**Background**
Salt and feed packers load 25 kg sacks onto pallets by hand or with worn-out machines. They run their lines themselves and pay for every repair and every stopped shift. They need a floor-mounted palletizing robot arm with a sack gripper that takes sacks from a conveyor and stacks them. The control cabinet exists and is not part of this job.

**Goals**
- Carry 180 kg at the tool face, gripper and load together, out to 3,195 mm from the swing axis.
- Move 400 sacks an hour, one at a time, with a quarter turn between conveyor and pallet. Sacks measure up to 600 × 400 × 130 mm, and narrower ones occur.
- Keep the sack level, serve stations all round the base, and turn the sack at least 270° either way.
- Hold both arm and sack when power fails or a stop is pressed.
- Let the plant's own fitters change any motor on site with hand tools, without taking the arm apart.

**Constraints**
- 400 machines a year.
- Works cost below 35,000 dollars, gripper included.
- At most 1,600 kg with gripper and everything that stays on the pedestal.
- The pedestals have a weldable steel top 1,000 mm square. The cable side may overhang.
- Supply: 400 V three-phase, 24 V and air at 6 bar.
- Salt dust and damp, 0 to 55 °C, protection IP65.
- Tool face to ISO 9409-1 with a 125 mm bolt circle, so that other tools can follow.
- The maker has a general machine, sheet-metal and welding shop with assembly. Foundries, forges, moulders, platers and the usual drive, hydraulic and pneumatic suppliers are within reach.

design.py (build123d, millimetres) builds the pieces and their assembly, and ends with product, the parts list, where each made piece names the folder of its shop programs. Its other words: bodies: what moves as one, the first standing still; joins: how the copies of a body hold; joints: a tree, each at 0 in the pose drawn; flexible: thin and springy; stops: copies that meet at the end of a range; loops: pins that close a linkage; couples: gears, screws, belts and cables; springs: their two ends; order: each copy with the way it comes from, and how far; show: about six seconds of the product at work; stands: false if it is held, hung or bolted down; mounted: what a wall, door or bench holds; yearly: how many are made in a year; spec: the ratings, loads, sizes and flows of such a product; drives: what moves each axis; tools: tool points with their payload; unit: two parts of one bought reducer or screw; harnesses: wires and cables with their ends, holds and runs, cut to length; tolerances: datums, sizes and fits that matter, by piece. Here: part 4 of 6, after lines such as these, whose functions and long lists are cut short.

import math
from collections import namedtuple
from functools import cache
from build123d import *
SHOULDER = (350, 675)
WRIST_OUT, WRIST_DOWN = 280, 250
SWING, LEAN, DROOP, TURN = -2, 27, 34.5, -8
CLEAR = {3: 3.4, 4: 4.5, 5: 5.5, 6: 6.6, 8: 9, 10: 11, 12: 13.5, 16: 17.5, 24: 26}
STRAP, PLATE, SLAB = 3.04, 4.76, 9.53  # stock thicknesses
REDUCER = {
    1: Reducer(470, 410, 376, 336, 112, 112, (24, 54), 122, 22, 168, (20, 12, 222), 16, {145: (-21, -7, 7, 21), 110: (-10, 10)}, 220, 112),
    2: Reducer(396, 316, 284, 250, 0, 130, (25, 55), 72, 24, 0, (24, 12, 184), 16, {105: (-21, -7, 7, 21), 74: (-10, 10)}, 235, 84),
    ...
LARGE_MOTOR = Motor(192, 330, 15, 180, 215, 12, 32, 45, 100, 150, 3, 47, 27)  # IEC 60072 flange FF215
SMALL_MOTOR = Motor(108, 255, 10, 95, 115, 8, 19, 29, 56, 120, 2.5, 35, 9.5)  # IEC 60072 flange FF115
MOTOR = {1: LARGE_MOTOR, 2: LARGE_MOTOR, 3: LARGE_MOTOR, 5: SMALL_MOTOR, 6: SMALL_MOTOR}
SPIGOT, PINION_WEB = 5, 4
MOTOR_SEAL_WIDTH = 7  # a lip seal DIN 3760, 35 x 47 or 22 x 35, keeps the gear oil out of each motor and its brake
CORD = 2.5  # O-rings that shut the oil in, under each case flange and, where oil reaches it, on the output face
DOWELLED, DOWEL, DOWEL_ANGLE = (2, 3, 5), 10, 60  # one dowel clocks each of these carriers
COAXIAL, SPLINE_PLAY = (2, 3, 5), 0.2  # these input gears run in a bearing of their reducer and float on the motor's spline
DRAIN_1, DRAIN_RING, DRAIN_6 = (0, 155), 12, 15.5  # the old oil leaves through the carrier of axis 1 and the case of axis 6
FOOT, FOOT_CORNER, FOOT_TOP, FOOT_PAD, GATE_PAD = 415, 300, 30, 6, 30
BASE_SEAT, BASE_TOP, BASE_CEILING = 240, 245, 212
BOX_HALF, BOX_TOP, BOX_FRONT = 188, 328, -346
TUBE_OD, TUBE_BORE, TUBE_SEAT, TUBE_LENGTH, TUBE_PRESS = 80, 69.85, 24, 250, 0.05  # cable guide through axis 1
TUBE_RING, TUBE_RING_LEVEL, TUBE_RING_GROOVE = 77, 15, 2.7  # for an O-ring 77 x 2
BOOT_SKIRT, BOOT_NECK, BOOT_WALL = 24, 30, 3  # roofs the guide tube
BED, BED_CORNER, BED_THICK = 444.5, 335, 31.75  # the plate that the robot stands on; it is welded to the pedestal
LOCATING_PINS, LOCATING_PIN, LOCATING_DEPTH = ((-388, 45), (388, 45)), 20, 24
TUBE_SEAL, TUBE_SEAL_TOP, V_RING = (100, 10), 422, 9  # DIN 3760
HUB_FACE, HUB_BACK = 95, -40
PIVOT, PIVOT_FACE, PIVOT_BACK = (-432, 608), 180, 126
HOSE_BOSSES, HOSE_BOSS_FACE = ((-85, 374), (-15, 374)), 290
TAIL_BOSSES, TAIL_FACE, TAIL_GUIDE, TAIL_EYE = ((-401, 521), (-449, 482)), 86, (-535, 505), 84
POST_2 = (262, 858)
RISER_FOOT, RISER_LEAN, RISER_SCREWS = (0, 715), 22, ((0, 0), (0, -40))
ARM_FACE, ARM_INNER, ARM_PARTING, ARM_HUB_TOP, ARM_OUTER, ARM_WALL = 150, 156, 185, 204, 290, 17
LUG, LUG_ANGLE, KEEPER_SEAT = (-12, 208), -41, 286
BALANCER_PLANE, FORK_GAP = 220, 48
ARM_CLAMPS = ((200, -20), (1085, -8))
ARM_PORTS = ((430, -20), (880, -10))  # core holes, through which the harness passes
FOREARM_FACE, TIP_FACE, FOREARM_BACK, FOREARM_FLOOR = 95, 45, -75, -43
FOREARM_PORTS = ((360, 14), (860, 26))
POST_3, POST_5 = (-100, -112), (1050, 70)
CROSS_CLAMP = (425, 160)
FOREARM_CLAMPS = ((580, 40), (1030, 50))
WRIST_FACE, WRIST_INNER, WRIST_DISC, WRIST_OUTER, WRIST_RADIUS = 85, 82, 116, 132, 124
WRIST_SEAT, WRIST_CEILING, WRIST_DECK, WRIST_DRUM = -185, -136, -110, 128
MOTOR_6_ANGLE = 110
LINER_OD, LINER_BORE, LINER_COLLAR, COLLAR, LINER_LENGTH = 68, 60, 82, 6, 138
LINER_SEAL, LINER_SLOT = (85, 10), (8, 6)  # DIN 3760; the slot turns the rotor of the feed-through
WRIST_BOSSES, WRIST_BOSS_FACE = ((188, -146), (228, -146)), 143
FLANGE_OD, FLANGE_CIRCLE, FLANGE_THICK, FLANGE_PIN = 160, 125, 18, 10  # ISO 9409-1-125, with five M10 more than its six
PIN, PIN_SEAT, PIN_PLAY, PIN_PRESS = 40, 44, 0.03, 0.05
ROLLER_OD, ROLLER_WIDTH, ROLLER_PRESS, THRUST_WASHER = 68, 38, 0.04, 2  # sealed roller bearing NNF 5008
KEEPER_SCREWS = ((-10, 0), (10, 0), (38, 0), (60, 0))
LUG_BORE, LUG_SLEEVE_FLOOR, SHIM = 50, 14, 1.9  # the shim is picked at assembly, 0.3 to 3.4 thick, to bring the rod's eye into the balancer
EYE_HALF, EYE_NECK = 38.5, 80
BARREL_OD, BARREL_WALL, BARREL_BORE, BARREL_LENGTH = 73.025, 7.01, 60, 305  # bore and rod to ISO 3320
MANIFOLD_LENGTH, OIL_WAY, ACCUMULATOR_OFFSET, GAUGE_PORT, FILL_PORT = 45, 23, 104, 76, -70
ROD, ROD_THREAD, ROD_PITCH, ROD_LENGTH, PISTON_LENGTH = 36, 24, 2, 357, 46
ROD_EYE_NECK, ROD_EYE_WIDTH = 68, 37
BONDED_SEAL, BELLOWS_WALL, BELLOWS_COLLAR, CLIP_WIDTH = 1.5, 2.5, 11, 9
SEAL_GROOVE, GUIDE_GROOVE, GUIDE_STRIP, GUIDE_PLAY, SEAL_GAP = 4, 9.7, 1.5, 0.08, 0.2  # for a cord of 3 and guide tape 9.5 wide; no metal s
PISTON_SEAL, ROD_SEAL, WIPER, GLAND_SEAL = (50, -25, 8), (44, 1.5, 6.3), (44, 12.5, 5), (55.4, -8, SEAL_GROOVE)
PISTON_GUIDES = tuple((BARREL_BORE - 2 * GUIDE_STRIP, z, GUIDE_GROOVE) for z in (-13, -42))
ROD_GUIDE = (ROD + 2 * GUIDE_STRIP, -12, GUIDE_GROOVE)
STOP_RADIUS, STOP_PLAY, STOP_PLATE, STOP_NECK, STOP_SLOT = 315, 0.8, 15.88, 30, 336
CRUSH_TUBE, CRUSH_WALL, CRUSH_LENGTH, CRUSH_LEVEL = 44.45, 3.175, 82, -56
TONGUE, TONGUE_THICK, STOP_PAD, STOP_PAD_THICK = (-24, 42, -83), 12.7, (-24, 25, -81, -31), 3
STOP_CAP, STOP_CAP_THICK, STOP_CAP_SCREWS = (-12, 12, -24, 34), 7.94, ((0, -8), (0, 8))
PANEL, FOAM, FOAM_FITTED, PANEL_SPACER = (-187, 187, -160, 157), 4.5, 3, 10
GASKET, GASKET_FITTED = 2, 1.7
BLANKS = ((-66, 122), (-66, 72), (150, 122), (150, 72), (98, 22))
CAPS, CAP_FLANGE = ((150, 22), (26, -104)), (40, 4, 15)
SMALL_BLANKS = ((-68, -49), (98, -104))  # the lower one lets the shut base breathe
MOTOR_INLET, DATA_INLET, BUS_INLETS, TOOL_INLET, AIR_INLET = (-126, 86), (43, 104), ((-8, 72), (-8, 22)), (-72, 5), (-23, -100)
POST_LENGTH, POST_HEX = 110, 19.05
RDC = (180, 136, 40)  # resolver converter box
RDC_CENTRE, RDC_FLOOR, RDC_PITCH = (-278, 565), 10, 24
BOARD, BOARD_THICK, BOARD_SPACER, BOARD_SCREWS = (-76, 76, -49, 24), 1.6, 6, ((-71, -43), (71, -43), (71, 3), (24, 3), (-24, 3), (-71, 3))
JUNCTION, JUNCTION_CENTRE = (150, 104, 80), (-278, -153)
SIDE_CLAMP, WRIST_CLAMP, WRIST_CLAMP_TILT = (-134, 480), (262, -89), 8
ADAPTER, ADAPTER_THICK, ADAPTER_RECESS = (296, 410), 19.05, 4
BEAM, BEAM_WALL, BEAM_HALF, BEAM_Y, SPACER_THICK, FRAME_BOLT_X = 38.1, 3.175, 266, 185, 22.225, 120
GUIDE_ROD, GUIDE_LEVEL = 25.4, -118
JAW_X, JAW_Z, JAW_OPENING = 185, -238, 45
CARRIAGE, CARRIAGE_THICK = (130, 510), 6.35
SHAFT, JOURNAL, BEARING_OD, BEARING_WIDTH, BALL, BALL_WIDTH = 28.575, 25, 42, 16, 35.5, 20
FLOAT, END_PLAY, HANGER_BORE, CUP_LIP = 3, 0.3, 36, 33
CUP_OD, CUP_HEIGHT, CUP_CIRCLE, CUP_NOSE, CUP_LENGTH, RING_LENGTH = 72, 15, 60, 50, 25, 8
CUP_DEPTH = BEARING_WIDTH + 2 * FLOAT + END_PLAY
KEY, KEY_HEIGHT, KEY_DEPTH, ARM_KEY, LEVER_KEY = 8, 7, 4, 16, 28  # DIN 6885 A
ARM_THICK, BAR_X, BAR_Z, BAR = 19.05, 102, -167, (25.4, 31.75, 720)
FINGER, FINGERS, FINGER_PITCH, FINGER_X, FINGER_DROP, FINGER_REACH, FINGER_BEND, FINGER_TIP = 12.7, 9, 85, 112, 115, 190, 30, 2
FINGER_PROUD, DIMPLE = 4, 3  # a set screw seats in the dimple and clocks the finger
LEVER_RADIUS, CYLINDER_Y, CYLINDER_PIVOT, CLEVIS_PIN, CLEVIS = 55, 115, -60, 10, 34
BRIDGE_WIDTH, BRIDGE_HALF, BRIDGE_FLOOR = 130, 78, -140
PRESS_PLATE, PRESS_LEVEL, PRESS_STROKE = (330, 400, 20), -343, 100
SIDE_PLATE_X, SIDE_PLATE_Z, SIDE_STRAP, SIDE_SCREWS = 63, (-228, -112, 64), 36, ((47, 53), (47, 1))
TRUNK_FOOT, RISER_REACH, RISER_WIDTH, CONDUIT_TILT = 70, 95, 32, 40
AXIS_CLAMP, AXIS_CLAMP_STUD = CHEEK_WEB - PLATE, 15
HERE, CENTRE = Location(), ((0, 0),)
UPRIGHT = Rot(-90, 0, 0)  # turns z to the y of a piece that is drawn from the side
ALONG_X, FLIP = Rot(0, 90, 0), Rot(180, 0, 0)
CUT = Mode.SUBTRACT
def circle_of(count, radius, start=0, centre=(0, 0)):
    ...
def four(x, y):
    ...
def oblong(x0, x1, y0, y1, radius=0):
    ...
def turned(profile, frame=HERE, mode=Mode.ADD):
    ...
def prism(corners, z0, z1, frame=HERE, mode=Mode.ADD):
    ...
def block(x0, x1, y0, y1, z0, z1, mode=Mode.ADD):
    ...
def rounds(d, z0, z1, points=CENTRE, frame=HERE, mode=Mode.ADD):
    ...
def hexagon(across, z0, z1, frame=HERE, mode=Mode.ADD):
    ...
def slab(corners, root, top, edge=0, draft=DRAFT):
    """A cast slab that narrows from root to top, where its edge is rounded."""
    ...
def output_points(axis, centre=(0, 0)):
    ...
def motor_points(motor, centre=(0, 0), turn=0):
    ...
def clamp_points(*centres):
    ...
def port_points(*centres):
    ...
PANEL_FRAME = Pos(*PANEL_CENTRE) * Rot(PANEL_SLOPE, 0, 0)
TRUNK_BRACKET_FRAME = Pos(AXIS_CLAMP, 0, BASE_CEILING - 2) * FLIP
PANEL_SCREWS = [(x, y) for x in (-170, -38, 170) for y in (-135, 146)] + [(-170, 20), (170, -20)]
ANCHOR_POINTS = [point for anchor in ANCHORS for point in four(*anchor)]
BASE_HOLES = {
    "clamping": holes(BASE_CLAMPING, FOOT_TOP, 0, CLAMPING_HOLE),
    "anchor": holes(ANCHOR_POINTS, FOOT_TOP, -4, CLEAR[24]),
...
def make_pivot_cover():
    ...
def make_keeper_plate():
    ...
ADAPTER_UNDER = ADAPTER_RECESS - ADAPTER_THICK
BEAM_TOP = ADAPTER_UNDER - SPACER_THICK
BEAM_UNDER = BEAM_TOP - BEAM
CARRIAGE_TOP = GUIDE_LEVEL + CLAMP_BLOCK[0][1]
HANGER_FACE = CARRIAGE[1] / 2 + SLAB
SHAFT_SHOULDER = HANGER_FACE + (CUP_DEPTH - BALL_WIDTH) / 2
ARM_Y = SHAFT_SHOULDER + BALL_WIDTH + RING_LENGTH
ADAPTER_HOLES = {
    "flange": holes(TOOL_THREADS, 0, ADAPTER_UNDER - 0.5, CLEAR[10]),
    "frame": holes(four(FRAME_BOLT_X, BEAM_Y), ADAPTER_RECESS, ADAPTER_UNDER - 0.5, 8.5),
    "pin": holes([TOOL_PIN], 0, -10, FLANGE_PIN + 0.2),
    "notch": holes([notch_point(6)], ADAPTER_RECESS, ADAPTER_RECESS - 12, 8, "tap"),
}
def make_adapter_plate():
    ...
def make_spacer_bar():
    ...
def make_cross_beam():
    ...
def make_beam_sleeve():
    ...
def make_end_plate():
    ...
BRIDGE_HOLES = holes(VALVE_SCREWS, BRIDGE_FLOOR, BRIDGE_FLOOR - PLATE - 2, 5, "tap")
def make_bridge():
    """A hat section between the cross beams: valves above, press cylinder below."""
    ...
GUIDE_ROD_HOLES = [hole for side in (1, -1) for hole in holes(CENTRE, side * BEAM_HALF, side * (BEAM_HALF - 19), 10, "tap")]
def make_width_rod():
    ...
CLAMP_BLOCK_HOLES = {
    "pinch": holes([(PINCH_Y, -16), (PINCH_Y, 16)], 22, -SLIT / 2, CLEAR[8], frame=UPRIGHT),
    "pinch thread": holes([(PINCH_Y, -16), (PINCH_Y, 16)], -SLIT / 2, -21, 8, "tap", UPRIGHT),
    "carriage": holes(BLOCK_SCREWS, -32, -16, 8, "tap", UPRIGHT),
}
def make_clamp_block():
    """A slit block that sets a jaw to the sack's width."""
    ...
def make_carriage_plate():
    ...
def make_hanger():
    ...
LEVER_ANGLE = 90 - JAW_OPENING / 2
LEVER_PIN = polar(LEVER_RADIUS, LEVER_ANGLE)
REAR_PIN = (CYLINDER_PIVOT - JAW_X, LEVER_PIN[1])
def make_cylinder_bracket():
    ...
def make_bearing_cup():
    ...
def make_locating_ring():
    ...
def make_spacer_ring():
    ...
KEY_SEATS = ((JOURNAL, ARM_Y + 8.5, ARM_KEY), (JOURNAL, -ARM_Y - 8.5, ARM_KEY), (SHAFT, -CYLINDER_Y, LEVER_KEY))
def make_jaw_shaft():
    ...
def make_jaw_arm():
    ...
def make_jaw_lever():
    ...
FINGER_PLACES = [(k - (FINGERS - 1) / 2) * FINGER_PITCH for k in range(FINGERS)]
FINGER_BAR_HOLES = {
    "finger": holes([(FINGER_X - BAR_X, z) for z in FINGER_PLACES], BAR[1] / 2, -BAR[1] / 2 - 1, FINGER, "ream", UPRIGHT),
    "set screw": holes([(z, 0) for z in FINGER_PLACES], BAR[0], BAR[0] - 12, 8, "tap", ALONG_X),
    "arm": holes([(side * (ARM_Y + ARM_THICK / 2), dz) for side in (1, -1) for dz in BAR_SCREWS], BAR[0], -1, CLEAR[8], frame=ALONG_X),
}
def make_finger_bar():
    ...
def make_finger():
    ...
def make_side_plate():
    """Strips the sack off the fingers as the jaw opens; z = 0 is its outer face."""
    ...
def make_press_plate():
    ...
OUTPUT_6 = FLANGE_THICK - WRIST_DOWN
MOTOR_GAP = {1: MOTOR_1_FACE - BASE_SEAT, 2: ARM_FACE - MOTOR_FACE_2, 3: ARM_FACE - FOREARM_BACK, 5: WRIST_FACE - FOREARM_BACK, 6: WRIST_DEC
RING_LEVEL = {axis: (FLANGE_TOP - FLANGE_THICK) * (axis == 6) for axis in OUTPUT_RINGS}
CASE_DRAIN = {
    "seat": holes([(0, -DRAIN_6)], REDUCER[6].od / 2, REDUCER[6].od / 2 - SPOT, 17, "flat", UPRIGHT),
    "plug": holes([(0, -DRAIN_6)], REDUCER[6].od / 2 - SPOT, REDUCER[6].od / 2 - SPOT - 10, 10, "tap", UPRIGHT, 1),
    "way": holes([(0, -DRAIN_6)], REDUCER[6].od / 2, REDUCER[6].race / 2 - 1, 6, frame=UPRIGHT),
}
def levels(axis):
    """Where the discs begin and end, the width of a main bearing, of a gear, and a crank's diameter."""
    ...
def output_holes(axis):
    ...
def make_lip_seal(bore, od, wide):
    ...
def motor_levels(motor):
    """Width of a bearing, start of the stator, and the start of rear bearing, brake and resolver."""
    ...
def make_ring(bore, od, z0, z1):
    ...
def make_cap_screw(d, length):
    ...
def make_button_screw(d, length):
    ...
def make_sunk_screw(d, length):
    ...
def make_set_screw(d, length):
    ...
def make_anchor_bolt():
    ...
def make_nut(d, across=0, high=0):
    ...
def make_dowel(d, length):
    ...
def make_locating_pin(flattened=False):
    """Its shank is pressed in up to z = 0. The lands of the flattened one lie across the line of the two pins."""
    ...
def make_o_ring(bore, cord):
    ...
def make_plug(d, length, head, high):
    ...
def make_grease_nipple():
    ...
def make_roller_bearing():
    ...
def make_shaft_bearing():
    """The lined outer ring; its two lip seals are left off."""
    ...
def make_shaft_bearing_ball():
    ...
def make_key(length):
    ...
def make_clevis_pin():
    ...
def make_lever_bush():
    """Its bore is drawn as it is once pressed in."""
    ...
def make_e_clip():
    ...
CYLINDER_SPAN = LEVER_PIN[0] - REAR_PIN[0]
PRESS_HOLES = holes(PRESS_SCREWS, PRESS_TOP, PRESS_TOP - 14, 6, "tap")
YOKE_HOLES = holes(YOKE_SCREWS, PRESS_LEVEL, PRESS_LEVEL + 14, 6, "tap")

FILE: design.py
def make_vent_plug():
    """Air passes its membrane and leaves under the rim of its cap."""
    with BuildPart() as plug:
        add(make_plug(16, 6, 22, 6))
        rounds(9, -6, 0, mode=CUT)
        for turn in (0, 60, 120):
            prism(oblong(-12, 12, -1.5, 1.5), 0.5, 2, Rot(0, 0, turn), CUT)
    return plug.part


def make_bulkhead():
    """A through connector or hose union with an M16 body."""
    with BuildPart() as bulkhead:
        rounds(14, -BULKHEAD, BULKHEAD)
        rounds(16, -12, 0)
        hexagon(20, 0, 5)
    return bulkhead.part


def make_cap_flange(bore):
    side, thick, _ = CAP_FLANGE
    with BuildPart() as flange:
        prism(oblong(*[-side / 2, side / 2] * 2, 4), 0, thick)
        rounds(bore, 0, thick, mode=CUT)
        rounds(CLEAR[4], 0, thick, CAP_SCREWS, mode=CUT)
    return flange.part


SOCKET_RIM = 24


def make_socket(kind):
    """A rectangular bulkhead socket with its locking lever."""
    (long, wide, screws), (hood, across, _, cable) = INLETS[kind]
    (x0, y0, _), _, (x1, y1, _), _ = INLET_WINDOWS[kind]
    with BuildPart() as socket:
        prism(oblong(-wide / 2, wide / 2, -long / 2, long / 2, 4), 0, 4)
        prism(oblong(-across / 2, across / 2, -hood / 2, hood / 2, 8), 4, SOCKET_RIM)
        block(x0 + 1, x1 - 1, y0 + 1, y1 - 1, -PLATE - 10 - cable, 0)
        block(-across / 2 - 3, across / 2 + 3, hood / 2 - 16, hood / 2 - 8, 8, SOCKET_RIM - 1)
        rounds(CLEAR[4], 0, 4, screws, mode=CUT)
    return socket.part


def make_hood(kind):
    """The plug of such a socket; the cable leaves toward -y."""
    hood, across, high, cable = INLETS[kind][1]
    with BuildPart() as plug:
        add(slab(oblong(-across / 2, across / 2, -hood / 2, hood / 2, 8), SOCKET_RIM, high, 5))
        rounds(cable + 12, hood / 2 - 8, hood / 2 + 30, frame=hood_axis(kind))
        hexagon(cable + 16, hood / 2 - 4, hood / 2 + 8, hood_axis(kind))
        if kind == "motor":  # its locking bail
            block(-across / 2 - 4, across / 2 + 4, hood / 2 - 24, hood / 2 + 36, high - 22, high - 12)
            block(1 - across / 2, across / 2 - 1, hood / 2, hood / 2 + 31, high - 22, high - 12, CUT)
    return plug.part


def hood_axis(kind):
    return Pos(0, 0, (SOCKET_RIM + INLETS[kind][1][2]) / 2) * Rot(90, 0, 0)


def make_round_inlet(d, across):
    """An M20 bulkhead with an angled plug or fitting that points to -y."""
    with BuildPart() as inlet:
        turned(((0, -14), (10, -14), (10, 0), (13, 0), (13, 44, 5), (0, 44)))
        hexagon(across, 0, 7)
        rounds(d, 0, 34, [(0, 30)], Rot(90, 0, 0))
    return inlet.part


JUNCTION_SOCKETS, JUNCTION_SEATS = ((0, 25, JUNCTION[2] + 12), (11, -25, JUNCTION[2] + 12)), (140, 117)  # heavy-duty sizes 24B and 16B


def make_junction_box():
    long, wide, high = JUNCTION
    with BuildPart() as box:
        prism(oblong(-long / 2 - 15, long / 2 + 15, -wide / 2, wide / 2, 6), 0, 5)
        add(slab(oblong(-long / 2, long / 2, -wide / 2, wide / 2, 8), 5, high, 4, 1))
        for (x, y, z), seat in zip(JUNCTION_SOCKETS, JUNCTION_SEATS):
            prism(oblong(x - seat / 2, x + seat / 2, y - 22.5, y + 22.5, 4), high - 4, z)
        rounds(CLEAR[6], 0, 5, JUNCTION_SCREWS, mode=CUT)
    return box.part


# ================================================================ frames of the links
FOOTING = Pos(0, 0, BED_THICK)
SIDE = FOOTING * Rot(0, 0, SWING) * Rot(90, 0, 0)
ARM_FRAME = SIDE * Pos(*SHOULDER) * Rot(0, 0, 90 - LEAN)
FOREARM_FRAME = ARM_FRAME * Pos(*ELBOW) * Rot(0, 0, LEAN - 90 - DROOP)
WRIST_FRAME = FOREARM_FRAME * Pos(*TIP) * Rot(0, 0, DROOP)
TOOL = WRIST_FRAME * AXIS_6 * Pos(0, 0, -WRIST_DOWN) * Rot(0, 0, TURN)
TO_LUG = (SIDE.inverse() * ARM_FRAME * Pos(*LUG)).position - Vector(*PIVOT)
BALANCER = SIDE * Pos(*PIVOT, BALANCER_PLANE) * Rot(0, 0, math.degrees(math.atan2(TO_LUG.Y, TO_LUG.X)))
MANIFOLD_FRAME = BALANCER * Pos(EYE_NECK + BARREL_LENGTH, 0, 0) * ALONG_X
GLAND_FRAME = MANIFOLD_FRAME * Pos(0, 0, MANIFOLD_LENGTH)
EYE_FRAME = BALANCER * Pos(TO_LUG.length, 0, 0)
ROD_FRAME = EYE_FRAME * Pos(-ROD_EYE_NECK - ROD_LENGTH, 0, 0) * ALONG_X
BELLOWS_LENGTH = round(TO_LUG.length) - ROD_EYE_NECK - EYE_NECK - BARREL_LENGTH - MANIFOLD_LENGTH - 1
COVER_FRAME = SIDE * Pos(*PIVOT, PIVOT_FACE + PIVOT_STACK) * Rot(0, 0, 90)
KEEPER_FRAME = ARM_FRAME * LUG_FRAME * Pos(0, 0, KEEPER_SEAT)
PANEL_FACE = FOOTING * PANEL_FRAME * Pos(0, 0, FOAM_FITTED + PLATE)
STOP_FRAME = FOOTING * Pos(2 - STOP_TRAVEL, -STOP_RADIUS, BOX_TOP)
TONGUE_FRAME = STOP_FRAME * Plane.YZ.location
FLANGE_2 = SIDE * Pos(*SHOULDER, HUB_BACK) * FLIP
RDC_FRAME = SIDE * Pos(*RDC_CENTRE, HUB_BACK - PLATE) * Rot(0, 180, 0)
CASE = {1: ("turntable", SIDE * UPRIGHT * Pos(0, 0, BASE_SEAT)), 2: ("turntable", SIDE * Pos(*SHOULDER, ARM_FACE) * FLIP),
        3: ("forearm", FOREARM_FRAME * Pos(0, 0, ARM_FACE) * FLIP), 5: ("forearm", FOREARM_FRAME * Pos(*TIP, WRIST_FACE) * FLIP),
        6: ("wrist", WRIST_FRAME * AXIS_6 * Pos(0, 0, OUTPUT_6))}
OUTPUT = {1: ("base", FOOTING * Pos(0, 0, BASE_SEAT)), 2: ("lower arm", ARM_FRAME * Pos(0, 0, ARM_FACE) * FLIP), 3: ("lower arm", ARM_FRAME * Pos(*ELBOW, ARM_FACE) * FLIP),
          5: ("wrist", WRIST_FRAME * Pos(0, 0, WRIST_FACE) * FLIP), 6: ("gripper", TOOL * Pos(0, 0, FLANGE_THICK))}
MOTOR_FRAME = {axis: CASE[axis][1] * Pos(*centre, MOTOR_GAP[axis]) * Rot(0, 0, turn)
               for axis, centre, turn in ((1, MOTOR_1, 180), (2, (0, 0), 180), (3, (0, 0), 0), (5, (0, 0), 180), (6, MOTOR_6, MOTOR_6_ANGLE))}
DOG_FRAME = CASE[1][1] * Pos(0, 0, REDUCER[1].flange[0])
AXES = tuple(REDUCER)
LARGE, SMALL, HOLLOW = (1, 2, 3), (5, 6), (1, 6)
HALVES = {"right": TOOL, "left": TOOL * Rot(0, 0, 180)}
JAWS = {side: half * Pos(JAW_X, 0, JAW_Z) * Rot(90, 0, 0) for side, half in HALVES.items()}
SHAFT_ENDS = (HERE, FLIP)
CYLINDER = Pos(*REAR_PIN, -CYLINDER_Y)
BLOCK_FRAMES = [half * Pos(x, BEAM_Y, GUIDE_LEVEL) * Plane.YZ.location for half in HALVES.values() for x in (JAW_X, -JAW_X)]
PORTS = [("lower arm", ARM_FRAME * Pos(*p, ARM_FACE) * FLIP) for p in ARM_PORTS] + [("forearm", FOREARM_FRAME * Pos(*p, FOREARM_BACK) * FLIP) for p in FOREARM_PORTS]
POSTS = [("turntable", SIDE * Pos(*POST_2, HUB_BACK) * Rot(0, 0, 35) * FLIP), ("forearm", FOREARM_FRAME * Pos(*POST_3, FOREARM_BACK) * Rot(0, 0, 110) * FLIP),
         ("forearm", FOREARM_FRAME * Pos(*POST_5, FOREARM_BACK) * Rot(0, 0, 20) * FLIP)]
INTERFACES = [("forearm", FOREARM_FRAME * Pos(INTERFACE_X, y, FOREARM_FACE + z) * ALONG_X) for y, z in INTERFACE_PORTS]
DECK_FRAME = WRIST_FRAME * AXIS_6 * Pos(0, 0, WRIST_DECK)
HOSE_CLAMPS = [("turntable", SIDE * TAIL_CLAMP_FRAME), ("turntable", SIDE * Pos(*SIDE_CLAMP, HOSE_BOSS_FACE + PLATE)),
               *[("lower arm", ARM_FRAME * Pos(*p, ARM_OUTER + 5)) for p in ARM_CLAMPS],
               ("forearm", FOREARM_FRAME * Pos(*CROSS_CLAMP) * UPRIGHT * Rot(0, 0, 90)), ("forearm", FOREARM_FRAME * Pos(*FOREARM_CLAMPS[0], FOREARM_FACE)),
               ("wrist", WRIST_FRAME * WRIST_CLAMP_FRAME * Pos(0, 0, WRIST_BOSS_FACE + PLATE))]
HOSE_GUIDE = [("forearm", FOREARM_FRAME * Pos(*FOREARM_CLAMPS[1], FOREARM_FACE))]


# ================================================================ places: for each piece, the body and location of every copy
def up(z):
    return Pos(0, 0, z)


def on(body, frame, *places):
    return [(body, frame * place) for place in places or [HERE]]


def within(copies, *places):
    return [(body, frame * place) for body, frame in copies for place in places]


def spots(points, z=0, turn=HERE):
    return [Pos(x, y, z) * turn for x, y in points]


def over(table, grip=0):
    """Places of screws for a table of holes; grip is what they clamp."""
    return [Plane(hole.at - hole.way * grip, z_dir=-hole.way).location for hole in table]


def seated(table, washer=0):
    """Places on the floors of a table of counterbores."""
    return over(table, washer - table[0].depth)


def jaws(body, *places):
    """The same places at both jaws; body is the gripper, or a body that each side has of its own."""
    return [(body if body == "gripper" else f"{side} {body}", frame * place) for side, frame in JAWS.items() for place in places or [HERE]]


def both_ends(z, points=CENTRE):
    return [end * place for end in SHAFT_ENDS for place in spots(points, z)]


PORT_COVERS = within(PORTS, up(GASKET_FITTED))
PLACES = {}
for axis, gear in REDUCER.items():
    low, high, wide = levels(axis)[:3]
    PLACES |= {
        f"A{axis} reducer case": [CASE[axis]],
        f"A{axis} reducer carrier": [OUTPUT[axis]],
        f"A{axis} main bearing": within([CASE[axis]], up(low - wide), up(high)),
        f"A{axis} output seal": within([CASE[axis]], up(8)),
        f"A{axis} cycloid disc": within([OUTPUT[axis]], up(low), up((low + high + 1) / 2)),
        f"A{axis} crank gear": within([OUTPUT[axis]], *spots(circle_of(3, gear.crank, 60))),
        f"A{axis} input gear": on(f"rotor {axis}", MOTOR_FRAME[axis] * up(-MOTOR_GAP[axis])),
    } | ({f"A{axis} centre gear": [OUTPUT[axis]]} if gear.bore else {f"A{axis} input bearing": [OUTPUT[axis]]})
REDUCER_PARTS = {axis: [name for name in PLACES if name.startswith(f"A{axis} ") and (axis in COAXIAL or "input" not in name)] for axis in AXES}
MOTOR_PARTS = ("housing", "stator", "rotor", "bearing", "brake", "resolver", "shaft seal")

for size, axes, motor in (("Large", LARGE, LARGE_MOTOR), ("Small", SMALL, SMALL_MOTOR)):
    seats = [(CASE[axis][0], MOTOR_FRAME[axis]) for axis in axes]
    PLACES |= {f"{size} motor {part}": seats for part in MOTOR_PARTS} | {
        f"{size} motor rotor": [(f"rotor {axis}", MOTOR_FRAME[axis]) for axis in axes],
        f"{size} motor bearing": within(seats, up(4), up(motor_levels(motor)[2])),
        f"{size} motor shaft seal": within(seats, up(MOTOR_SEAL_WIDTH - SPIGOT) * FLIP),
        f"{size} flange O-ring": within(seats, up(0.4 * motor.cord)),
        f"{size} flange screw": within(seats, *spots(motor_points(motor), motor.flange)),
    }
PLACES |= {
    **{f"A{axis} case O-ring": within([CASE[axis]], up(gear.flange[1] - 0.4 * CORD)) for axis, gear in REDUCER.items()},
    **{f"A{axis} output O-ring": within([OUTPUT[axis]], up(level + 0.4 * CORD)) for axis, level in RING_LEVEL.items()},
    "Input gear screw": [(f"rotor {axis}", MOTOR_FRAME[axis] * up(-MOTOR[axis].shaft_length - PINION_WEB) * FLIP) for axis in HOLLOW],
    "Base": on("base", FOOTING),
    "Base plate": on("base", FOOTING),
    "Foot gasket": on("base", FOOTING),
    "Locating pin": on("base", FOOTING * Pos(*LOCATING_PINS[0])),
    "Diamond pin": on("base", FOOTING * Pos(*LOCATING_PINS[1])),
    "Anchor washer": on("base", FOOTING, *spots(ANCHOR_POINTS, FOOT_TOP - 2)),
    "Anchor bolt": on("base", FOOTING, *spots(ANCHOR_POINTS, FOOT_TOP + 2)),
    "Earth screw": on("base", FOOTING, *over(BASE_HOLES["earth"])) + on("forearm", FOREARM_FRAME, *over(FOREARM_HOLES["earth"]))
    + on("lower arm", ARM_FRAME, *over(ARM_HOLES["earth"])),
    "Guide tube": (TUBE := on("base", FOOTING * up(BASE_SEAT - TUBE_SEAT))),
    "Tube O-ring": within(TUBE, up(TUBE_RING_LEVEL + TUBE_RING_GROOVE / 2)),
    "V-ring": on("base", FOOTING * up(TUBE_SEAL_TOP)),
    "Tube boot": within(TUBE, up(TUBE_LENGTH)),
    "Boot clip": within(TUBE, up(TUBE_LENGTH - BOOT_SKIRT + 3)),
    "Drain O-ring": on("base", FOOTING * Pos(*DRAIN_1, BASE_SEAT + 0.4 * CORD)),
    "A1 output screw": on("base", FOOTING, *spots(output_points(1), BASE_CEILING, FLIP)),
    "Stop plate": on("base", FOOTING * up(BOX_TOP)),
    "Stop plate screw": on("base", FOOTING * up(BOX_TOP), *seated(STOP_PLATE_HOLES["seat"])),
    "Trailing stop": (TONGUES := on("trailing stop", TONGUE_FRAME, up(-STOP_END), up(CRUSH_LENGTH / 2))),
    "Crush tube": on("trailing stop", TONGUE_FRAME * Pos(0, CRUSH_LEVEL, -CRUSH_LENGTH / 2)),
    "Stop pad": on("trailing stop", TONGUE_FRAME, up(-STOP_END - STOP_PAD_THICK), up(STOP_END)),
    "Stop cap": on("trailing stop", STOP_FRAME, *spots(((-TONGUE_CENTRE, 0), (TONGUE_CENTRE, 0)), STOP_PLATE)),
    "Stop cap screw": within(TONGUES, *over(TRAILING_STOP_HOLES, STOP_CAP_THICK)),
    "Panel gasket": on("base", FOOTING * PANEL_FRAME),
    "Panel spacer": on("base", FOOTING * PANEL_FRAME, *spots(PANEL_SCREWS)),
    "Connector panel": on("base", FOOTING * PANEL_FRAME * up(FOAM_FITTED)),
    "Panel screw": on("base", PANEL_FACE, *spots(PANEL_SCREWS)),
    "Blanking plug": on("base", PANEL_FACE, *spots(BLANKS)),
    "Cap flange": on("base", PANEL_FACE * Pos(*CAPS[0])),
    "Port cap": on("base", PANEL_FACE, Pos(*CAPS[0], CAP_FLANGE[1]), Pos(*CAPS[1])),
    "Small blanking plug": on("base", PANEL_FACE * Pos(*SMALL_BLANKS[0])),
    "Vent plug": on("base", PANEL_FACE * Pos(*SMALL_BLANKS[1])),
    **{f"{name} {half}": on("base", PANEL_FACE, *INLET_PLACES[kind]) for name, kind in (("Power", "motor"), ("Data", "data")) for half in ("socket", "plug")},
    "Bus port cover": on("base", PANEL_FACE, *INLET_PLACES["bus"]),
    "Connector screw": on("base", FOOTING * PANEL_FRAME * up(FOAM_FITTED), *over(PANEL_HOLES["socket"], 4)),
    "Connector flange": on("base", PANEL_FACE * Pos(*TOOL_INLET)),
    "Tool connector": on("base", PANEL_FACE * Pos(*TOOL_INLET, CAP_FLANGE[1]) * Rot(0, 0, -30)),
    "Air inlet": on("base", PANEL_FACE * Pos(*AIR_INLET)),

    "Turntable": on("turntable", SIDE),
    "Tube seal": on("turntable", SIDE * UPRIGHT * up(TUBE_SEAL_TOP) * FLIP),
    "A1 case screw": on("turntable", SIDE, *over(TURNTABLE_HOLES["case 1"][3:-3], 30)),
    "Stop dog": on("turntable", DOG_FRAME),
    "Stop dog screw": on("turntable", DOG_FRAME, *seated(STOP_DOG_HOLES["seat"])),
    "A2 case screw": on("turntable", SIDE, *over(TURNTABLE_HOLES["case 2"], 30)),
    "Motor flange": on("turntable", FLANGE_2),
    "A2 cover O-ring": on("turntable", FLANGE_2 * up(FLANGE_SEAL)),
    "A2 cover screw": on("turntable", FLANGE_2, *over(MOTOR_FLANGE_HOLES["screw"])),
    "Buffer pin": (STOPS := on("turntable", SIDE, *over(TURNTABLE_HOLES["buffer"])) + on("forearm", FOREARM_FRAME, *over(FOREARM_HOLES["buffer"]))),
    "Stop buffer": STOPS,
    "Oil plug": on("base", FOOTING, *over(BASE_HOLES["oil"])) + on("turntable", SIDE, *over(TURNTABLE_HOLES["oil"])) + on("turntable", FLANGE_2, *over(MOTOR_FLANGE_HOLES["oil"]))
    + on("forearm", FOREARM_FRAME, *over(FOREARM_HOLES["oil"])) + on("wrist", WRIST_FRAME, *over(WRIST_HOLES["oil"])),
    "Drain plug": within([CASE[6]], *over(CASE_DRAIN["plug"])),
    "Zeroing cartridge": on("turntable", SIDE, *over(TURNTABLE_HOLES["gauge"])) + on("lower arm", ARM_FRAME, *over(ARM_HOLES["gauge"][:1]))
    + on("forearm", FOREARM_FRAME, *over(FOREARM_HOLES["gauge"])),
    "Long zeroing cartridge": on("lower arm", ARM_FRAME, *over(ARM_HOLES["gauge"][1:])) + on("wrist", WRIST_FRAME, *over(WRIST_HOLES["gauge"])),
    "Zeroing notch": on("base", FOOTING * up(BOX_TOP), *over(STOP_PLATE_HOLES["notch"])) + on("turntable", SIDE, *over(TURNTABLE_HOLES["notch"]))
    + on("forearm", FOREARM_FRAME, *over(FOREARM_HOLES["notch"])) + on("wrist", WRIST_FRAME, *over(WRIST_HOLES["notch"])) + on("gripper", TOOL, *over(ADAPTER_HOLES["notch"])),
    "Box shelf": on("turntable", SIDE),
    "Shelf screw": on("turntable", SIDE, *over(TURNTABLE_HOLES["shelf"], PLATE)),
    "Converter box": on("turntable", RDC_FRAME),
    "Converter box screw": on("turntable", RDC_FRAME, *over(RDC_HOLES["foot"], PLATE)),
    "Board spacer": on("turntable", RDC_FRAME, *spots(BOARD_SCREWS, RDC_FLOOR)),
    "Converter board": on("turntable", RDC_FRAME * up(RDC_FLOOR + BOARD_SPACER)),
    "Board screw": on("turntable", RDC_FRAME, *over(RDC_HOLES["board"], BOARD_SPACER + BOARD_THICK)),
    "Box gland": on("turntable", RDC_FRAME, *over(RDC_HOLES["gland"])),
    "Lid gasket": on("turntable", RDC_FRAME * up(RDC[2])),
    "Converter lid": on("turntable", RDC_FRAME * up(RDC[2] + GASKET_FITTED)),
    "Lid screw": on("turntable", RDC_FRAME, *over(RDC_HOLES["lid"], GASKET_FITTED + STRAP)),
    "Junction box": on("turntable", SIDE * JUNCTION_FRAME),
    "Junction box screw": on("turntable", SIDE * JUNCTION_FRAME, *spots(JUNCTION_SCREWS, 5)),
    "Junction box nut": on("turntable", SIDE * JUNCTION_FRAME, *spots(JUNCTION_SCREWS, -PLATE, FLIP)),
    "Trunk clamp": on("base", FOOTING * Pos(BASE_HOLES["harness"][0].at) * Rot(0, 0, 90) * FLIP),
    "Trunk bracket": on("base", FOOTING * TRUNK_BRACKET_FRAME),
    "Trunk riser": on("turntable", SIDE * RISER_FRAME * up(AXIS_CLAMP)),
    "Trunk screw, thread lock": on("base", FOOTING, *over(BASE_HOLES["trunk bracket"], PLATE)) + on("turntable", SIDE, *over(TURNTABLE_HOLES["harness"], PLATE)),
    "Axis clamp": (LOWER_CLAMP := on("base", FOOTING * Pos(AXIS_CLAMP, 0, TRUNK_FOOT) * Rot(0, -90, 0))),
    "Conduit clamp": (UPPER_CLAMP := on("turntable", SIDE * RISER_FRAME * Pos(0, RISER_REACH, AXIS_CLAMP) * Rot(0, 0, 90 + CONDUIT_TILT - RISER_LEAN) * FLIP)),
    "Trunk clamp nut": within(LOWER_CLAMP + UPPER_CLAMP, up(-PLATE) * FLIP),
    "Cable post": POSTS,
    "Arm harness clamp": within(POSTS[:2], up(POST_LENGTH)),
    "Wrist harness clamp": within(POSTS[2:], up(POST_LENGTH)),
    "Port gasket": PORTS,
    "Port cover": within(PORT_COVERS, HERE, Rot(0, 0, 180)),
    "Port cover screw": within(PORT_COVERS, *spots(port_points((0, 0)), PLATE)),
    "Arm gland": PORT_COVERS[:2],
    "Forearm gland": PORT_COVERS[2:],
    "Side bracket": on("turntable", SIDE * up(HOSE_BOSS_FACE)),
    "Tail bracket": on("turntable", SIDE * up(TAIL_FACE)),
    "Tail grommet": on("turntable", SIDE * Pos(*TAIL_GUIDE, TAIL_FACE)),
    "Interface bracket": on("forearm", FOREARM_FRAME * Pos(INTERFACE_X, 0, FOREARM_FACE) * Rot(0, 0, 180)),
    "Interface socket": INTERFACES[:1],
    "Interface union": INTERFACES[1:],
    "Interface nut": within(INTERFACES, up(-STRAP) * FLIP),
    "Wrist bracket": on("wrist", WRIST_FRAME * up(WRIST_BOSS_FACE)),
    "Bracket screw": on("turntable", SIDE, *over(TURNTABLE_HOLES["hose"] + TURNTABLE_HOLES["tail"], PLATE)) + on("forearm", FOREARM_FRAME, *over(FOREARM_HOLES["interface"], STRAP))
    + on("wrist", WRIST_FRAME, *over(WRIST_HOLES["hose"], PLATE)),
    "Hose clamp": HOSE_CLAMPS,
    "Hose guide": HOSE_GUIDE,
    "Hose clamp screw": within(HOSE_CLAMPS + HOSE_GUIDE, *spots(clamp_points((0, 0)), 8)),
    "Hose clamp nut": within(HOSE_CLAMPS[:2] + HOSE_CLAMPS[-1:], *spots(clamp_points((0, 0)), -PLATE, FLIP)),

    "Pivot pin": on("turntable", COVER_FRAME * up(PIVOT_SPAN - PIVOT_STACK)),
    "Thrust washer": on("turntable", COVER_FRAME, up(-PIVOT_STACK), up(-THRUST_WASHER)),
    "Pivot screw": on("turntable", SIDE, *over(TURNTABLE_HOLES["pivot"])),
    "Pivot cover": on("turntable", COVER_FRAME),
    "Lug pin": on("lower arm", KEEPER_FRAME * up(-SHIM)),
    "Lug sleeve": on("lower arm", KEEPER_FRAME * up(-SHIM - LUG_HEAD - ROLLER_WIDTH)),
    "Pin shim": on("lower arm", KEEPER_FRAME * up(-SHIM)),
    "Keeper plate": on("lower arm", KEEPER_FRAME),
    "Lug screw": on("lower arm", KEEPER_FRAME, *spots(KEEPER_SCREWS[:2], PLATE)),
    "Keeper screw": on("turntable", COVER_FRAME, *spots(KEEPER_SCREWS[:2], PLATE)) + on("lower arm", KEEPER_FRAME, *spots(KEEPER_SCREWS[2:], PLATE)),
    "Rear eye": on("balancer", BALANCER),
    "Eye bearing": on("balancer", BALANCER, up(ROLLER_WIDTH / 2), up(-ROLLER_WIDTH / 2)) + on("balancer rod", EYE_FRAME),
    "Grease nipple": on("balancer", BALANCER, *over(REAR_EYE_HOLES["nipple"])) + on("balancer rod", EYE_FRAME, *over(ROD_EYE_HOLES["nipple"])),
    "Barrel": on("balancer", MANIFOLD_FRAME * up(-BARREL_LENGTH)),
    "Breather": on("balancer", MANIFOLD_FRAME * up(-BARREL_LENGTH), *over(BARREL_HOLES)),
    "Manifold": on("balancer", MANIFOLD_FRAME),
    "Manifold plug": on("balancer", MANIFOLD_FRAME, *over(MANIFOLD_HOLES["plug"])),
    "Accumulator seal": on("balancer", MANIFOLD_FRAME, *over(MANIFOLD_HOLES["accumulator"])),
    "Port seal": on("balancer", MANIFOLD_FRAME, *over(MANIFOLD_HOLES["side"] + MANIFOLD_HOLES["burst"])),
    "Accumulator": on("balancer", MANIFOLD_FRAME, *over(MANIFOLD_HOLES["accumulator"], BONDED_SEAL)),
    "Pressure gauge": on("balancer", MANIFOLD_FRAME, *over(MANIFOLD_HOLES["side"][:1], BONDED_SEAL)),
    "Filling valve": on("balancer", MANIFOLD_FRAME, *over(MANIFOLD_HOLES["side"][1:], BONDED_SEAL)),
    "Bursting disc": on("balancer", MANIFOLD_FRAME, *over(MANIFOLD_HOLES["burst"], BONDED_SEAL)),
    "Rod gland": on("balancer", GLAND_FRAME),
    "Gland screw": on("balancer", GLAND_FRAME, *over(GLAND_HOLES)),
    "Bore O-ring": on("balancer", GLAND_FRAME * up(GLAND_SEAL[1] + SEAL_GROOVE / 2)),
    "Rod guide": on("balancer", GLAND_FRAME * up(ROD_GUIDE[1])),
    "Rod seal": on("balancer", GLAND_FRAME * up(sum(ROD_SEAL[1:])) * FLIP),
    "Rod wiper": on("balancer", GLAND_FRAME * up(WIPER[1])),
    "Piston seal": on("balancer rod", ROD_FRAME * up(PISTON_SEAL[1])),
    "Piston guide": on("balancer rod", ROD_FRAME, *[up(start) for _, start, _ in PISTON_GUIDES]),
    "Bellows": on("balancer", GLAND_FRAME),
    "Bellows clip": on("balancer", GLAND_FRAME * up(4)),
    "Rod clip": on("balancer rod", GLAND_FRAME * up(BELLOWS_LENGTH - CLIP_WIDTH - 1) * Rot(0, 0, 90)),
    "Piston": on("balancer rod", ROD_FRAME),
    "Piston rod": on("balancer rod", ROD_FRAME),
    "Rod eye": on("balancer rod", EYE_FRAME),

    "Lower arm": on("lower arm", ARM_FRAME),
    "Pilot spigot": on("lower arm", ARM_FRAME, *over(ARM_HOLES["pilot"])),
    "Dowel": on("lower arm", ARM_FRAME, *over(ARM_HOLES["dowel"], -12)) + on("wrist", WRIST_FRAME, *over(WRIST_HOLES["dowel"], -12)) + on("gripper", TOOL * Pos(*TOOL_PIN, -9.5)),
    "A2 output screw": within([OUTPUT[2]], *over(output_holes(2))),
    "A3 output screw": on("lower arm", ARM_FRAME, *over(ARM_HOLES["output 3"])),
    "Forearm": on("forearm", FOREARM_FRAME),
    "A3 case screw": on("forearm", FOREARM_FRAME, *over(FOREARM_HOLES["case 3"], 25)),
    "A5 case washer": on("forearm", FOREARM_FRAME, *seated(FOREARM_HOLES["case 5 seat"])),
    "A5 case screw": on("forearm", FOREARM_FRAME, *seated(FOREARM_HOLES["case 5 seat"], CASE_5_WASHER)),
    "Wrist housing": on("wrist", WRIST_FRAME),
    "A5 output screw": within([OUTPUT[5]], *over(output_holes(5))),
    "A6 case screw": on("wrist", WRIST_FRAME, *over(WRIST_HOLES["case"], 43)),
    "Liner seal": on("wrist", WRIST_FRAME * AXIS_6 * up(WRIST_CEILING + LINER_SEAL[1]) * FLIP),
    "Wrist liner": on("gripper", TOOL * up(FLANGE_TOP - COLLAR)),
    "Feed-through": on("wrist", DECK_FRAME),
    "Feed-through rotor": on("gripper", DECK_FRAME * Rot(0, 0, TURN)),
    "Feed-through screw": on("wrist", WRIST_FRAME, *over(WRIST_HOLES["feed-through"], 8)),
    "Tool flange": on("gripper", TOOL),
    "A6 output screw": on("gripper", TOOL, *over(TOOL_FLANGE_HOLES["output seat"], -9)),

    "Adapter plate": on("gripper", TOOL),
    "Adapter screw": on("gripper", TOOL, *over(TOOL_FLANGE_HOLES["tool"], -ADAPTER_UNDER)),
    "Spacer bar": on("gripper", HERE, *[half * Pos(0, BEAM_Y, BEAM_TOP + SPACER_THICK / 2) for half in HALVES.values()]),
    "Cross beam": on("gripper", HERE, *[half * Pos(0, BEAM_Y, BEAM_TOP - BEAM / 2) for half in HALVES.values()]),
    "Beam sleeve": on("gripper", TOOL, *spots(four(FRAME_BOLT_X, BEAM_Y), BEAM_UNDER + BEAM_WALL)),
    "End plate": on("gripper", HERE, *[half * Pos(x, BEAM_Y, GUIDE_LEVEL) * Plane.YZ.location for half in HALVES.values() for x in (BEAM_HALF, -BEAM_HALF - SLAB)]),
    "Bridge": on("gripper", TOOL),
    "Frame screw": on("gripper", TOOL, *spots(four(FRAME_BOLT_X, BEAM_Y), ADAPTER_RECESS)),
    "Frame nut": on("gripper", TOOL, *spots(four(FRAME_BOLT_X, BEAM_Y), BEAM_UNDER, FLIP)),
    "Width rod": (RODS := on("gripper", HERE, *[half * Pos(0, BEAM_Y, GUIDE_LEVEL) * ALONG_X for half in HALVES.values()])),
    "Width rod screw": within(RODS, *over(GUIDE_ROD_HOLES, SLAB)),
    "Clamp block": (BLOCKS := on("gripper", HERE, *BLOCK_FRAMES)),
    "Pinch screw": within(BLOCKS, *over(CLAMP_BLOCK_HOLES["pinch"])),
    "Carriage screw": within(BLOCKS, *over(CLAMP_BLOCK_HOLES["carriage"], CARRIAGE_THICK)),
    "Carriage plate": on("gripper", HERE, *[half * Pos(JAW_X, 0, CARRIAGE_TOP - CARRIAGE_THICK) for half in HALVES.values()]),
    "Hanger": jaws("gripper", up(HANGER_FACE - SLAB), up(-HANGER_FACE)),
    "Cylinder bracket": jaws("gripper", up(-CYLINDER_Y - SLAB / 2)),
    "Side plate": jaws("gripper", Pos(SIDE_PLATE_X, 0, 0) * Rot(0, -90, 0)),

    "Side plate screw": jaws("gripper", *spots(SIDE_SCREWS, STRAP - CARRIAGE[1] / 2), *spots(SIDE_SCREWS, CARRIAGE[1] / 2 - STRAP, FLIP)),
    "Shaft bearing": jaws("gripper", *both_ends(HANGER_FACE + CUP_DEPTH / 2)),
    "Shaft bearing ball": jaws("jaw", *both_ends(HANGER_FACE + CUP_DEPTH / 2)),
    "Locating ring": jaws("gripper", FLIP * up(HANGER_FACE), FLIP * up(HANGER_FACE + CUP_DEPTH - FLOAT)),
    "Bearing cup": jaws("gripper", *both_ends(HANGER_FACE)),
    "Cup screw": jaws("gripper", *both_ends(HANGER_FACE + CUP_HEIGHT, circle_of(4, CUP_CIRCLE / 2, 45))),
    "Jaw shaft": jaws("jaw"),
    "Arm key": jaws("jaw", *[Pos(d / 2 - KEY_DEPTH, 0, z) for d, z, _ in KEY_SEATS[:2]]),
    "Lever key": jaws("jaw", Pos(SHAFT / 2 - KEY_DEPTH, 0, -CYLINDER_Y)),
    "Jaw lever": jaws("jaw", up(-CYLINDER_Y - ARM_THICK / 2)),
    "Lever bush": jaws("jaw", Pos(*LEVER_PIN, -CYLINDER_Y)),
    "Lever set screw": jaws("jaw", Rot(0, 0, LEVER_ANGLE + 180) * Pos(SHAFT / 2 + 12, 0, -CYLINDER_Y) * ALONG_X),
    "Spacer ring": jaws("jaw", *both_ends(SHAFT_SHOULDER + BALL_WIDTH)),
    "Jaw arm": jaws("jaw", up(ARM_Y), up(-ARM_Y - ARM_THICK)),
    "Shaft washer": jaws("jaw", *both_ends(ARM_Y + ARM_THICK)),
    "Shaft screw": jaws("jaw", *both_ends(ARM_Y + ARM_THICK + 4)),
    "Finger bar": (BARS := jaws("jaw", Pos(BAR_X, BAR_Z))),
    "Bar screw": within(BARS, *over(FINGER_BAR_HOLES["arm"])),
    "Finger": jaws("jaw", *[Pos(FINGER_X, BAR_Z + BAR[1] / 2 + FINGER_PROUD, z) for z in FINGER_PLACES]),
    "Bar set screw": jaws("jaw", *[Pos(FINGER_X + FINGER / 2 - DIMPLE + 12, BAR_Z, z) * ALONG_X for z in FINGER_PLACES]),
    "Air cylinder": jaws("cylinder", CYLINDER),
    "Air cylinder rod": jaws("piston", CYLINDER),
    "Clevis pin": (PINS := jaws("cylinder", CYLINDER * up(CLEVIS / 2)) + jaws("piston", CYLINDER * Pos(CYLINDER_SPAN, 0, CLEVIS / 2))),
    "Pin clip": within(PINS, up(-CLEVIS - 1.02)),
    "Press cylinder": on("gripper", TOOL),
    "Press cylinder screw": on("gripper", TOOL, *over(PRESS_HOLES, PLATE)),
    "Press cylinder yoke": on("press", TOOL),
    "Press plate": on("press", TOOL * up(PRESS_LEVEL - STRAP)),
    "Press plate screw": on("press", TOOL, *over(YOKE_HOLES, STRAP)),
    "Valve block": on("gripper", TOOL * up(BRIDGE_FLOOR)),
    "Valve block screw": on("gripper", TOOL, *over(BRIDGE_HOLES, 7)),
}
del axis, gear, low, high, wide, size, axes, motor, seats


def copies(name, piece):
    return [place * piece for _, place in PLACES[name]]


if __name__ == "__main__":
    assembly = Compound(children=[
        *copies("Base", make_base()),  # Base
        *copies("Base plate", make_base_plate()),  # Base plate
        *copies("Foot gasket", make_foot_gasket()),  # Foot gasket
        *copies("Turntable", make_turntable()),  # Turntable
        *copies("Lower arm", make_lower_arm()),  # Lower arm
        *copies("Pilot spigot", make_pilot_spigot()),  # Pilot spigot
        *copies("Forearm", make_forearm()),  # Forearm
        *copies("Wrist housing", make_wrist_housing()),  # Wrist housing
        *copies("Motor flange", make_motor_flange()),  # Motor flange
        *copies("Guide tube", make_guide_tube()),  # Guide tube
        *copies("Wrist liner", make_wrist_liner()),  # Wrist liner
        *copies("Tool flange", make_tool_flange()),  # Tool flange
        *copies("Stop plate", make_stop_plate()),  # Stop plate
        *copies("Trailing stop", make_trailing_stop()),  # Trailing stop
        *copies("Crush tube", make_crush_tube()),  # Crush tube
        *copies("Stop pad", make_stop_pad()),  # Stop pad
        *copies("Stop cap", make_stop_cap()),  # Stop cap
        *copies("Stop dog", make_stop_dog()),  # Stop dog
        *copies("Buffer pin", make_buffer_pin()),  # Buffer pin
        *copies("Connector panel", make_connector_panel()),  # Connector panel
        *copies("Panel gasket", make_panel_gasket()),  # Panel gasket
        *copies("Box shelf", make_box_shelf()),  # Box shelf
        *copies("Converter box", make_converter_box()),  # Converter box
        *copies("Lid gasket", make_lid_gasket()),  # Lid gasket
        *copies("Converter lid", make_converter_lid()),  # Converter lid
        *copies("Converter board", make_converter_board()),  # Converter board
        *copies("Cable post", make_cable_post()),  # Cable post
        *copies("Port cover", make_port_cover()),  # Port cover
        *copies("Port gasket", make_port_gasket()),  # Port gasket
        *copies("Side bracket", make_side_bracket()),  # Side bracket
        *copies("Tail bracket", make_tail_bracket()),  # Tail bracket
        *copies("Interface bracket", make_interface_bracket()),  # Interface bracket
        *copies("Trunk bracket", make_trunk_bracket()),  # Trunk bracket
        *copies("Trunk riser", make_trunk_riser()),  # Trunk riser
        *copies("Wrist bracket", make_wrist_bracket()),  # Wrist bracket
        *copies("Pivot pin", make_pivot_pin()),  # Pivot pin
        *copies("Lug pin", make_lug_pin()),  # Lug pin
        *copies("Lug sleeve", make_lug_sleeve()),  # Lug sleeve
        *copies("Pin shim", make_pin_shim()),  # Pin shim
        *copies("Pivot cover", make_pivot_cover()),  # Pivot cover
        *copies("Keeper plate", make_keeper_plate()),  # Keeper plate
        *copies("Rear eye", make_rear_eye()),  # Rear eye
        *copies("Barrel", make_barrel()),  # Barrel
        *copies("Manifold", make_manifold()),  # Manifold
        *copies("Rod gland", make_rod_gland()),  # Rod gland
        *copies("Piston", make_piston()),  # Piston
        *copies("Piston rod", make_piston_rod()),  # Piston rod
        *copies("Rod eye", make_rod_eye()),  # Rod eye
        *copies("Adapter plate", make_adapter_plate()),  # Adapter plate
        *copies("Spacer bar", make_spacer_bar()),  # Spacer bar
        *copies("Cross beam", make_cross_beam()),  # Cross beam
        *copies("Beam sleeve", make_beam_sleeve()),  # Beam sleeve
        *copies("End plate", make_end_plate()),  # End plate
        *copies("Bridge", make_bridge()),  # Bridge
        *copies("Width rod", make_width_rod()),  # Width rod
        *copies("Clamp block", make_clamp_block()),  # Clamp block
        *copies("Carriage plate", make_carriage_plate()),  # Carriage plate
        *copies("Hanger", make_hanger()),  # Hanger
        *copies("Cylinder bracket", make_cylinder_bracket()),  # Cylinder bracket
        *copies("Side plate", make_side_plate()),  # Side plate
        *copies("Bearing cup", make_bearing_cup()),  # Bearing cup
        *copies("Jaw shaft", make_jaw_shaft()),  # Jaw shaft
        *copies("Jaw lever", make_jaw_lever()),  # Jaw lever
        *copies("Spacer ring", make_spacer_ring()),  # Spacer ring
        *copies("Locating ring", make_locating_ring()),  # Locating ring
        *copies("Jaw arm", make_jaw_arm()),  # Jaw arm
        *copies("Finger bar", make_finger_bar()),  # Finger bar
        *copies("Finger", make_finger()),  # Finger
        *copies("Press plate", make_press_plate()),  # Press plate
        *copies("Earth screw", make_cap_screw(8, 12)),  # Earth screw
        *copies("A1 output screw", make_cap_screw(16, 55)),  # A1 output screw
        *copies("A1 case screw", make_cap_screw(12, 50)),  # A1 case screw
        *copies("A2 case screw", make_cap_screw(12, 50)),  # A2 case screw
        *copies("A2 output screw", make_cap_screw(16, 160)),  # A2 output screw
        *copies("A2 cover screw", make_cap_screw(10, 40)),  # A2 cover screw
        *copies("A3 case screw", make_cap_screw(12, 50)),  # A3 case screw
        *copies("A3 output screw", make_cap_screw(12, 55)),  # A3 output screw
        *copies("A5 case screw", make_cap_screw(8, 120)),  # A5 case screw
        *copies("A5 output screw", make_cap_screw(12, 100)),  # A5 output screw
        *copies("A6 case screw", make_cap_screw(8, 60)),  # A6 case screw
        *copies("A6 output screw", make_cap_screw(8, 20)),  # A6 output screw
        *copies("Input gear screw", make_cap_screw(8, 16)),  # Input gear screw
        *copies("Large flange screw", make_cap_screw(12, 35)),  # Large flange screw
        *copies("Small flange screw", make_cap_screw(8, 25)),  # Small flange screw
        *copies("Stop plate screw", make_cap_screw(12, 25)),  # Stop plate screw
        *copies("Stop cap screw", make_sunk_screw(6, 20)),  # Stop cap screw
        *copies("Stop dog screw", make_cap_screw(12, 55)),  # Stop dog screw
        *copies("Panel screw", make_cap_screw(6, 16)),  # Panel screw
        *copies("Connector screw", make_cap_screw(4, 8)),  # Connector screw
        *copies("Shelf screw", make_cap_screw(8, 20)),  # Shelf screw
        *copies("Converter box screw", make_cap_screw(5, 12)),  # Converter box screw
        *copies("Board screw", make_cap_screw(3, 12)),  # Board screw
        *copies("Lid screw", make_cap_screw(4, 10)),  # Lid screw
        *copies("Junction box screw", make_cap_screw(6, 16)),  # Junction box screw
        *copies("Port cover screw", make_cap_screw(6, 20)),  # Port cover screw
        *copies("Feed-through screw", make_cap_screw(6, 20)),  # Feed-through screw
        *copies("Bracket screw", make_cap_screw(8, 20)),  # Bracket screw
        *copies("Hose clamp screw", make_cap_screw(8, 20)),  # Hose clamp screw
        *copies("Trunk screw, thread lock", make_cap_screw(8, 16)),  # Trunk screw, thread lock
        *copies("Pivot screw", make_cap_screw(10, 25)),  # Pivot screw
        *copies("Keeper screw", make_cap_screw(8, 20)),  # Keeper screw
        *copies("Lug screw", make_cap_screw(8, 130)),  # Lug screw
        *copies("Gland screw", make_cap_screw(8, 35)),  # Gland screw
        *copies("Adapter screw", make_cap_screw(10, 30)),  # Adapter screw
        *copies("Frame screw", make_cap_screw(8, 90)),  # Frame screw
        *copies("Width rod screw", make_cap_screw(10, 25)),  # Width rod screw
        *copies("Pinch screw", make_cap_screw(8, 40)),  # Pinch screw
        *copies("Carriage screw", make_cap_screw(8, 20)),  # Carriage screw
        *copies("Side plate screw", make_cap_screw(8, 12)),  # Side plate screw
        *copies("Cup screw", make_cap_screw(5, 25)),  # Cup screw
        *copies("Shaft screw", make_cap_screw(8, 20)),  # Shaft screw
        *copies("Bar screw", make_cap_screw(8, 40)),  # Bar screw
        *copies("Press cylinder screw", make_cap_screw(6, 16)),  # Press cylinder screw
        *copies("Valve block screw", make_cap_screw(5, 12)),  # Valve block screw
        *copies("Press plate screw", make_button_screw(6, 12)),  # Press plate screw
        *copies("Lever set screw", make_set_screw(8, 12)),  # Lever set screw
        *copies("Bar set screw", make_set_screw(8, 12)),  # Bar set screw
        *copies("Anchor bolt", make_anchor_bolt()),  # Anchor bolt
        *copies("Anchor washer", make_ring(25, 44, 0, 4)),  # Anchor washer
        *copies("Junction box nut", make_nut(6)),  # Junction box nut
        *copies("Hose clamp nut", make_nut(8)),  # Hose clamp nut
        *copies("Trunk clamp nut", make_nut(8)),  # Trunk clamp nut
        *copies("Frame nut", make_nut(8)),  # Frame nut
        *copies("Dowel", make_dowel(DOWEL, 20)),  # Dowel
        *copies("Locating pin", make_locating_pin()),  # Locating pin
        *copies("Diamond pin", make_locating_pin(flattened=True)),  # Diamond pin
        *copies("Pin clip", make_e_clip()),  # Pin clip
        *copies("Shaft bearing", make_shaft_bearing()),  # Shaft bearing
        *copies("Shaft bearing ball", make_shaft_bearing_ball()),  # Shaft bearing ball
        *copies("Large flange O-ring", make_o_ring(LARGE_MOTOR.pilot, LARGE_MOTOR.cord)),  # Large flange O-ring
        *copies("Small flange O-ring", make_o_ring(SMALL_MOTOR.pilot, SMALL_MOTOR.cord)),  # Small flange O-ring
        *copies("Bore O-ring", make_o_ring(55, 3)),  # Bore O-ring
        *copies("Tube O-ring", make_o_ring(TUBE_RING, 2)),  # Tube O-ring
        *copies("Drain O-ring", make_o_ring(DRAIN_RING, CORD)),  # Drain O-ring
        *copies("A2 cover O-ring", make_o_ring(FLANGE_SEAL_ROOT, 3)),  # A2 cover O-ring
        *copies("Grease nipple", make_grease_nipple()),  # Grease nipple
        *copies("Shaft washer", make_ring(8.4, 44, 0, 4)),  # Shaft washer
        *copies("A5 case washer", make_ring(8.4, 21, 0, CASE_5_WASHER)),  # A5 case washer
        *copies("Thrust washer", make_ring(PIN + 0.1, 50, 0, THRUST_WASHER)),  # Thrust washer
        *copies("Board spacer", make_ring(3.2, 6, 0, BOARD_SPACER)),  # Board spacer
        *copies("Panel spacer", make_ring(6.4, PANEL_SPACER, 0, FOAM_FITTED)),  # Panel spacer
        *copies("Arm key", make_key(ARM_KEY)),  # Arm key
        *copies("Lever key", make_key(LEVER_KEY)),  # Lever key
        *copies("Clevis pin", make_clevis_pin()),  # Clevis pin
        *copies("Lever bush", make_lever_bush()),  # Lever bush
        *copies("Eye bearing", make_roller_bearing()),  # Eye bearing
        *copies("Tube seal", make_lip_seal(TUBE_OD, *TUBE_SEAL)),  # Tube seal
        *copies("Liner seal", make_lip_seal(LINER_OD, *LINER_SEAL)),  # Liner seal
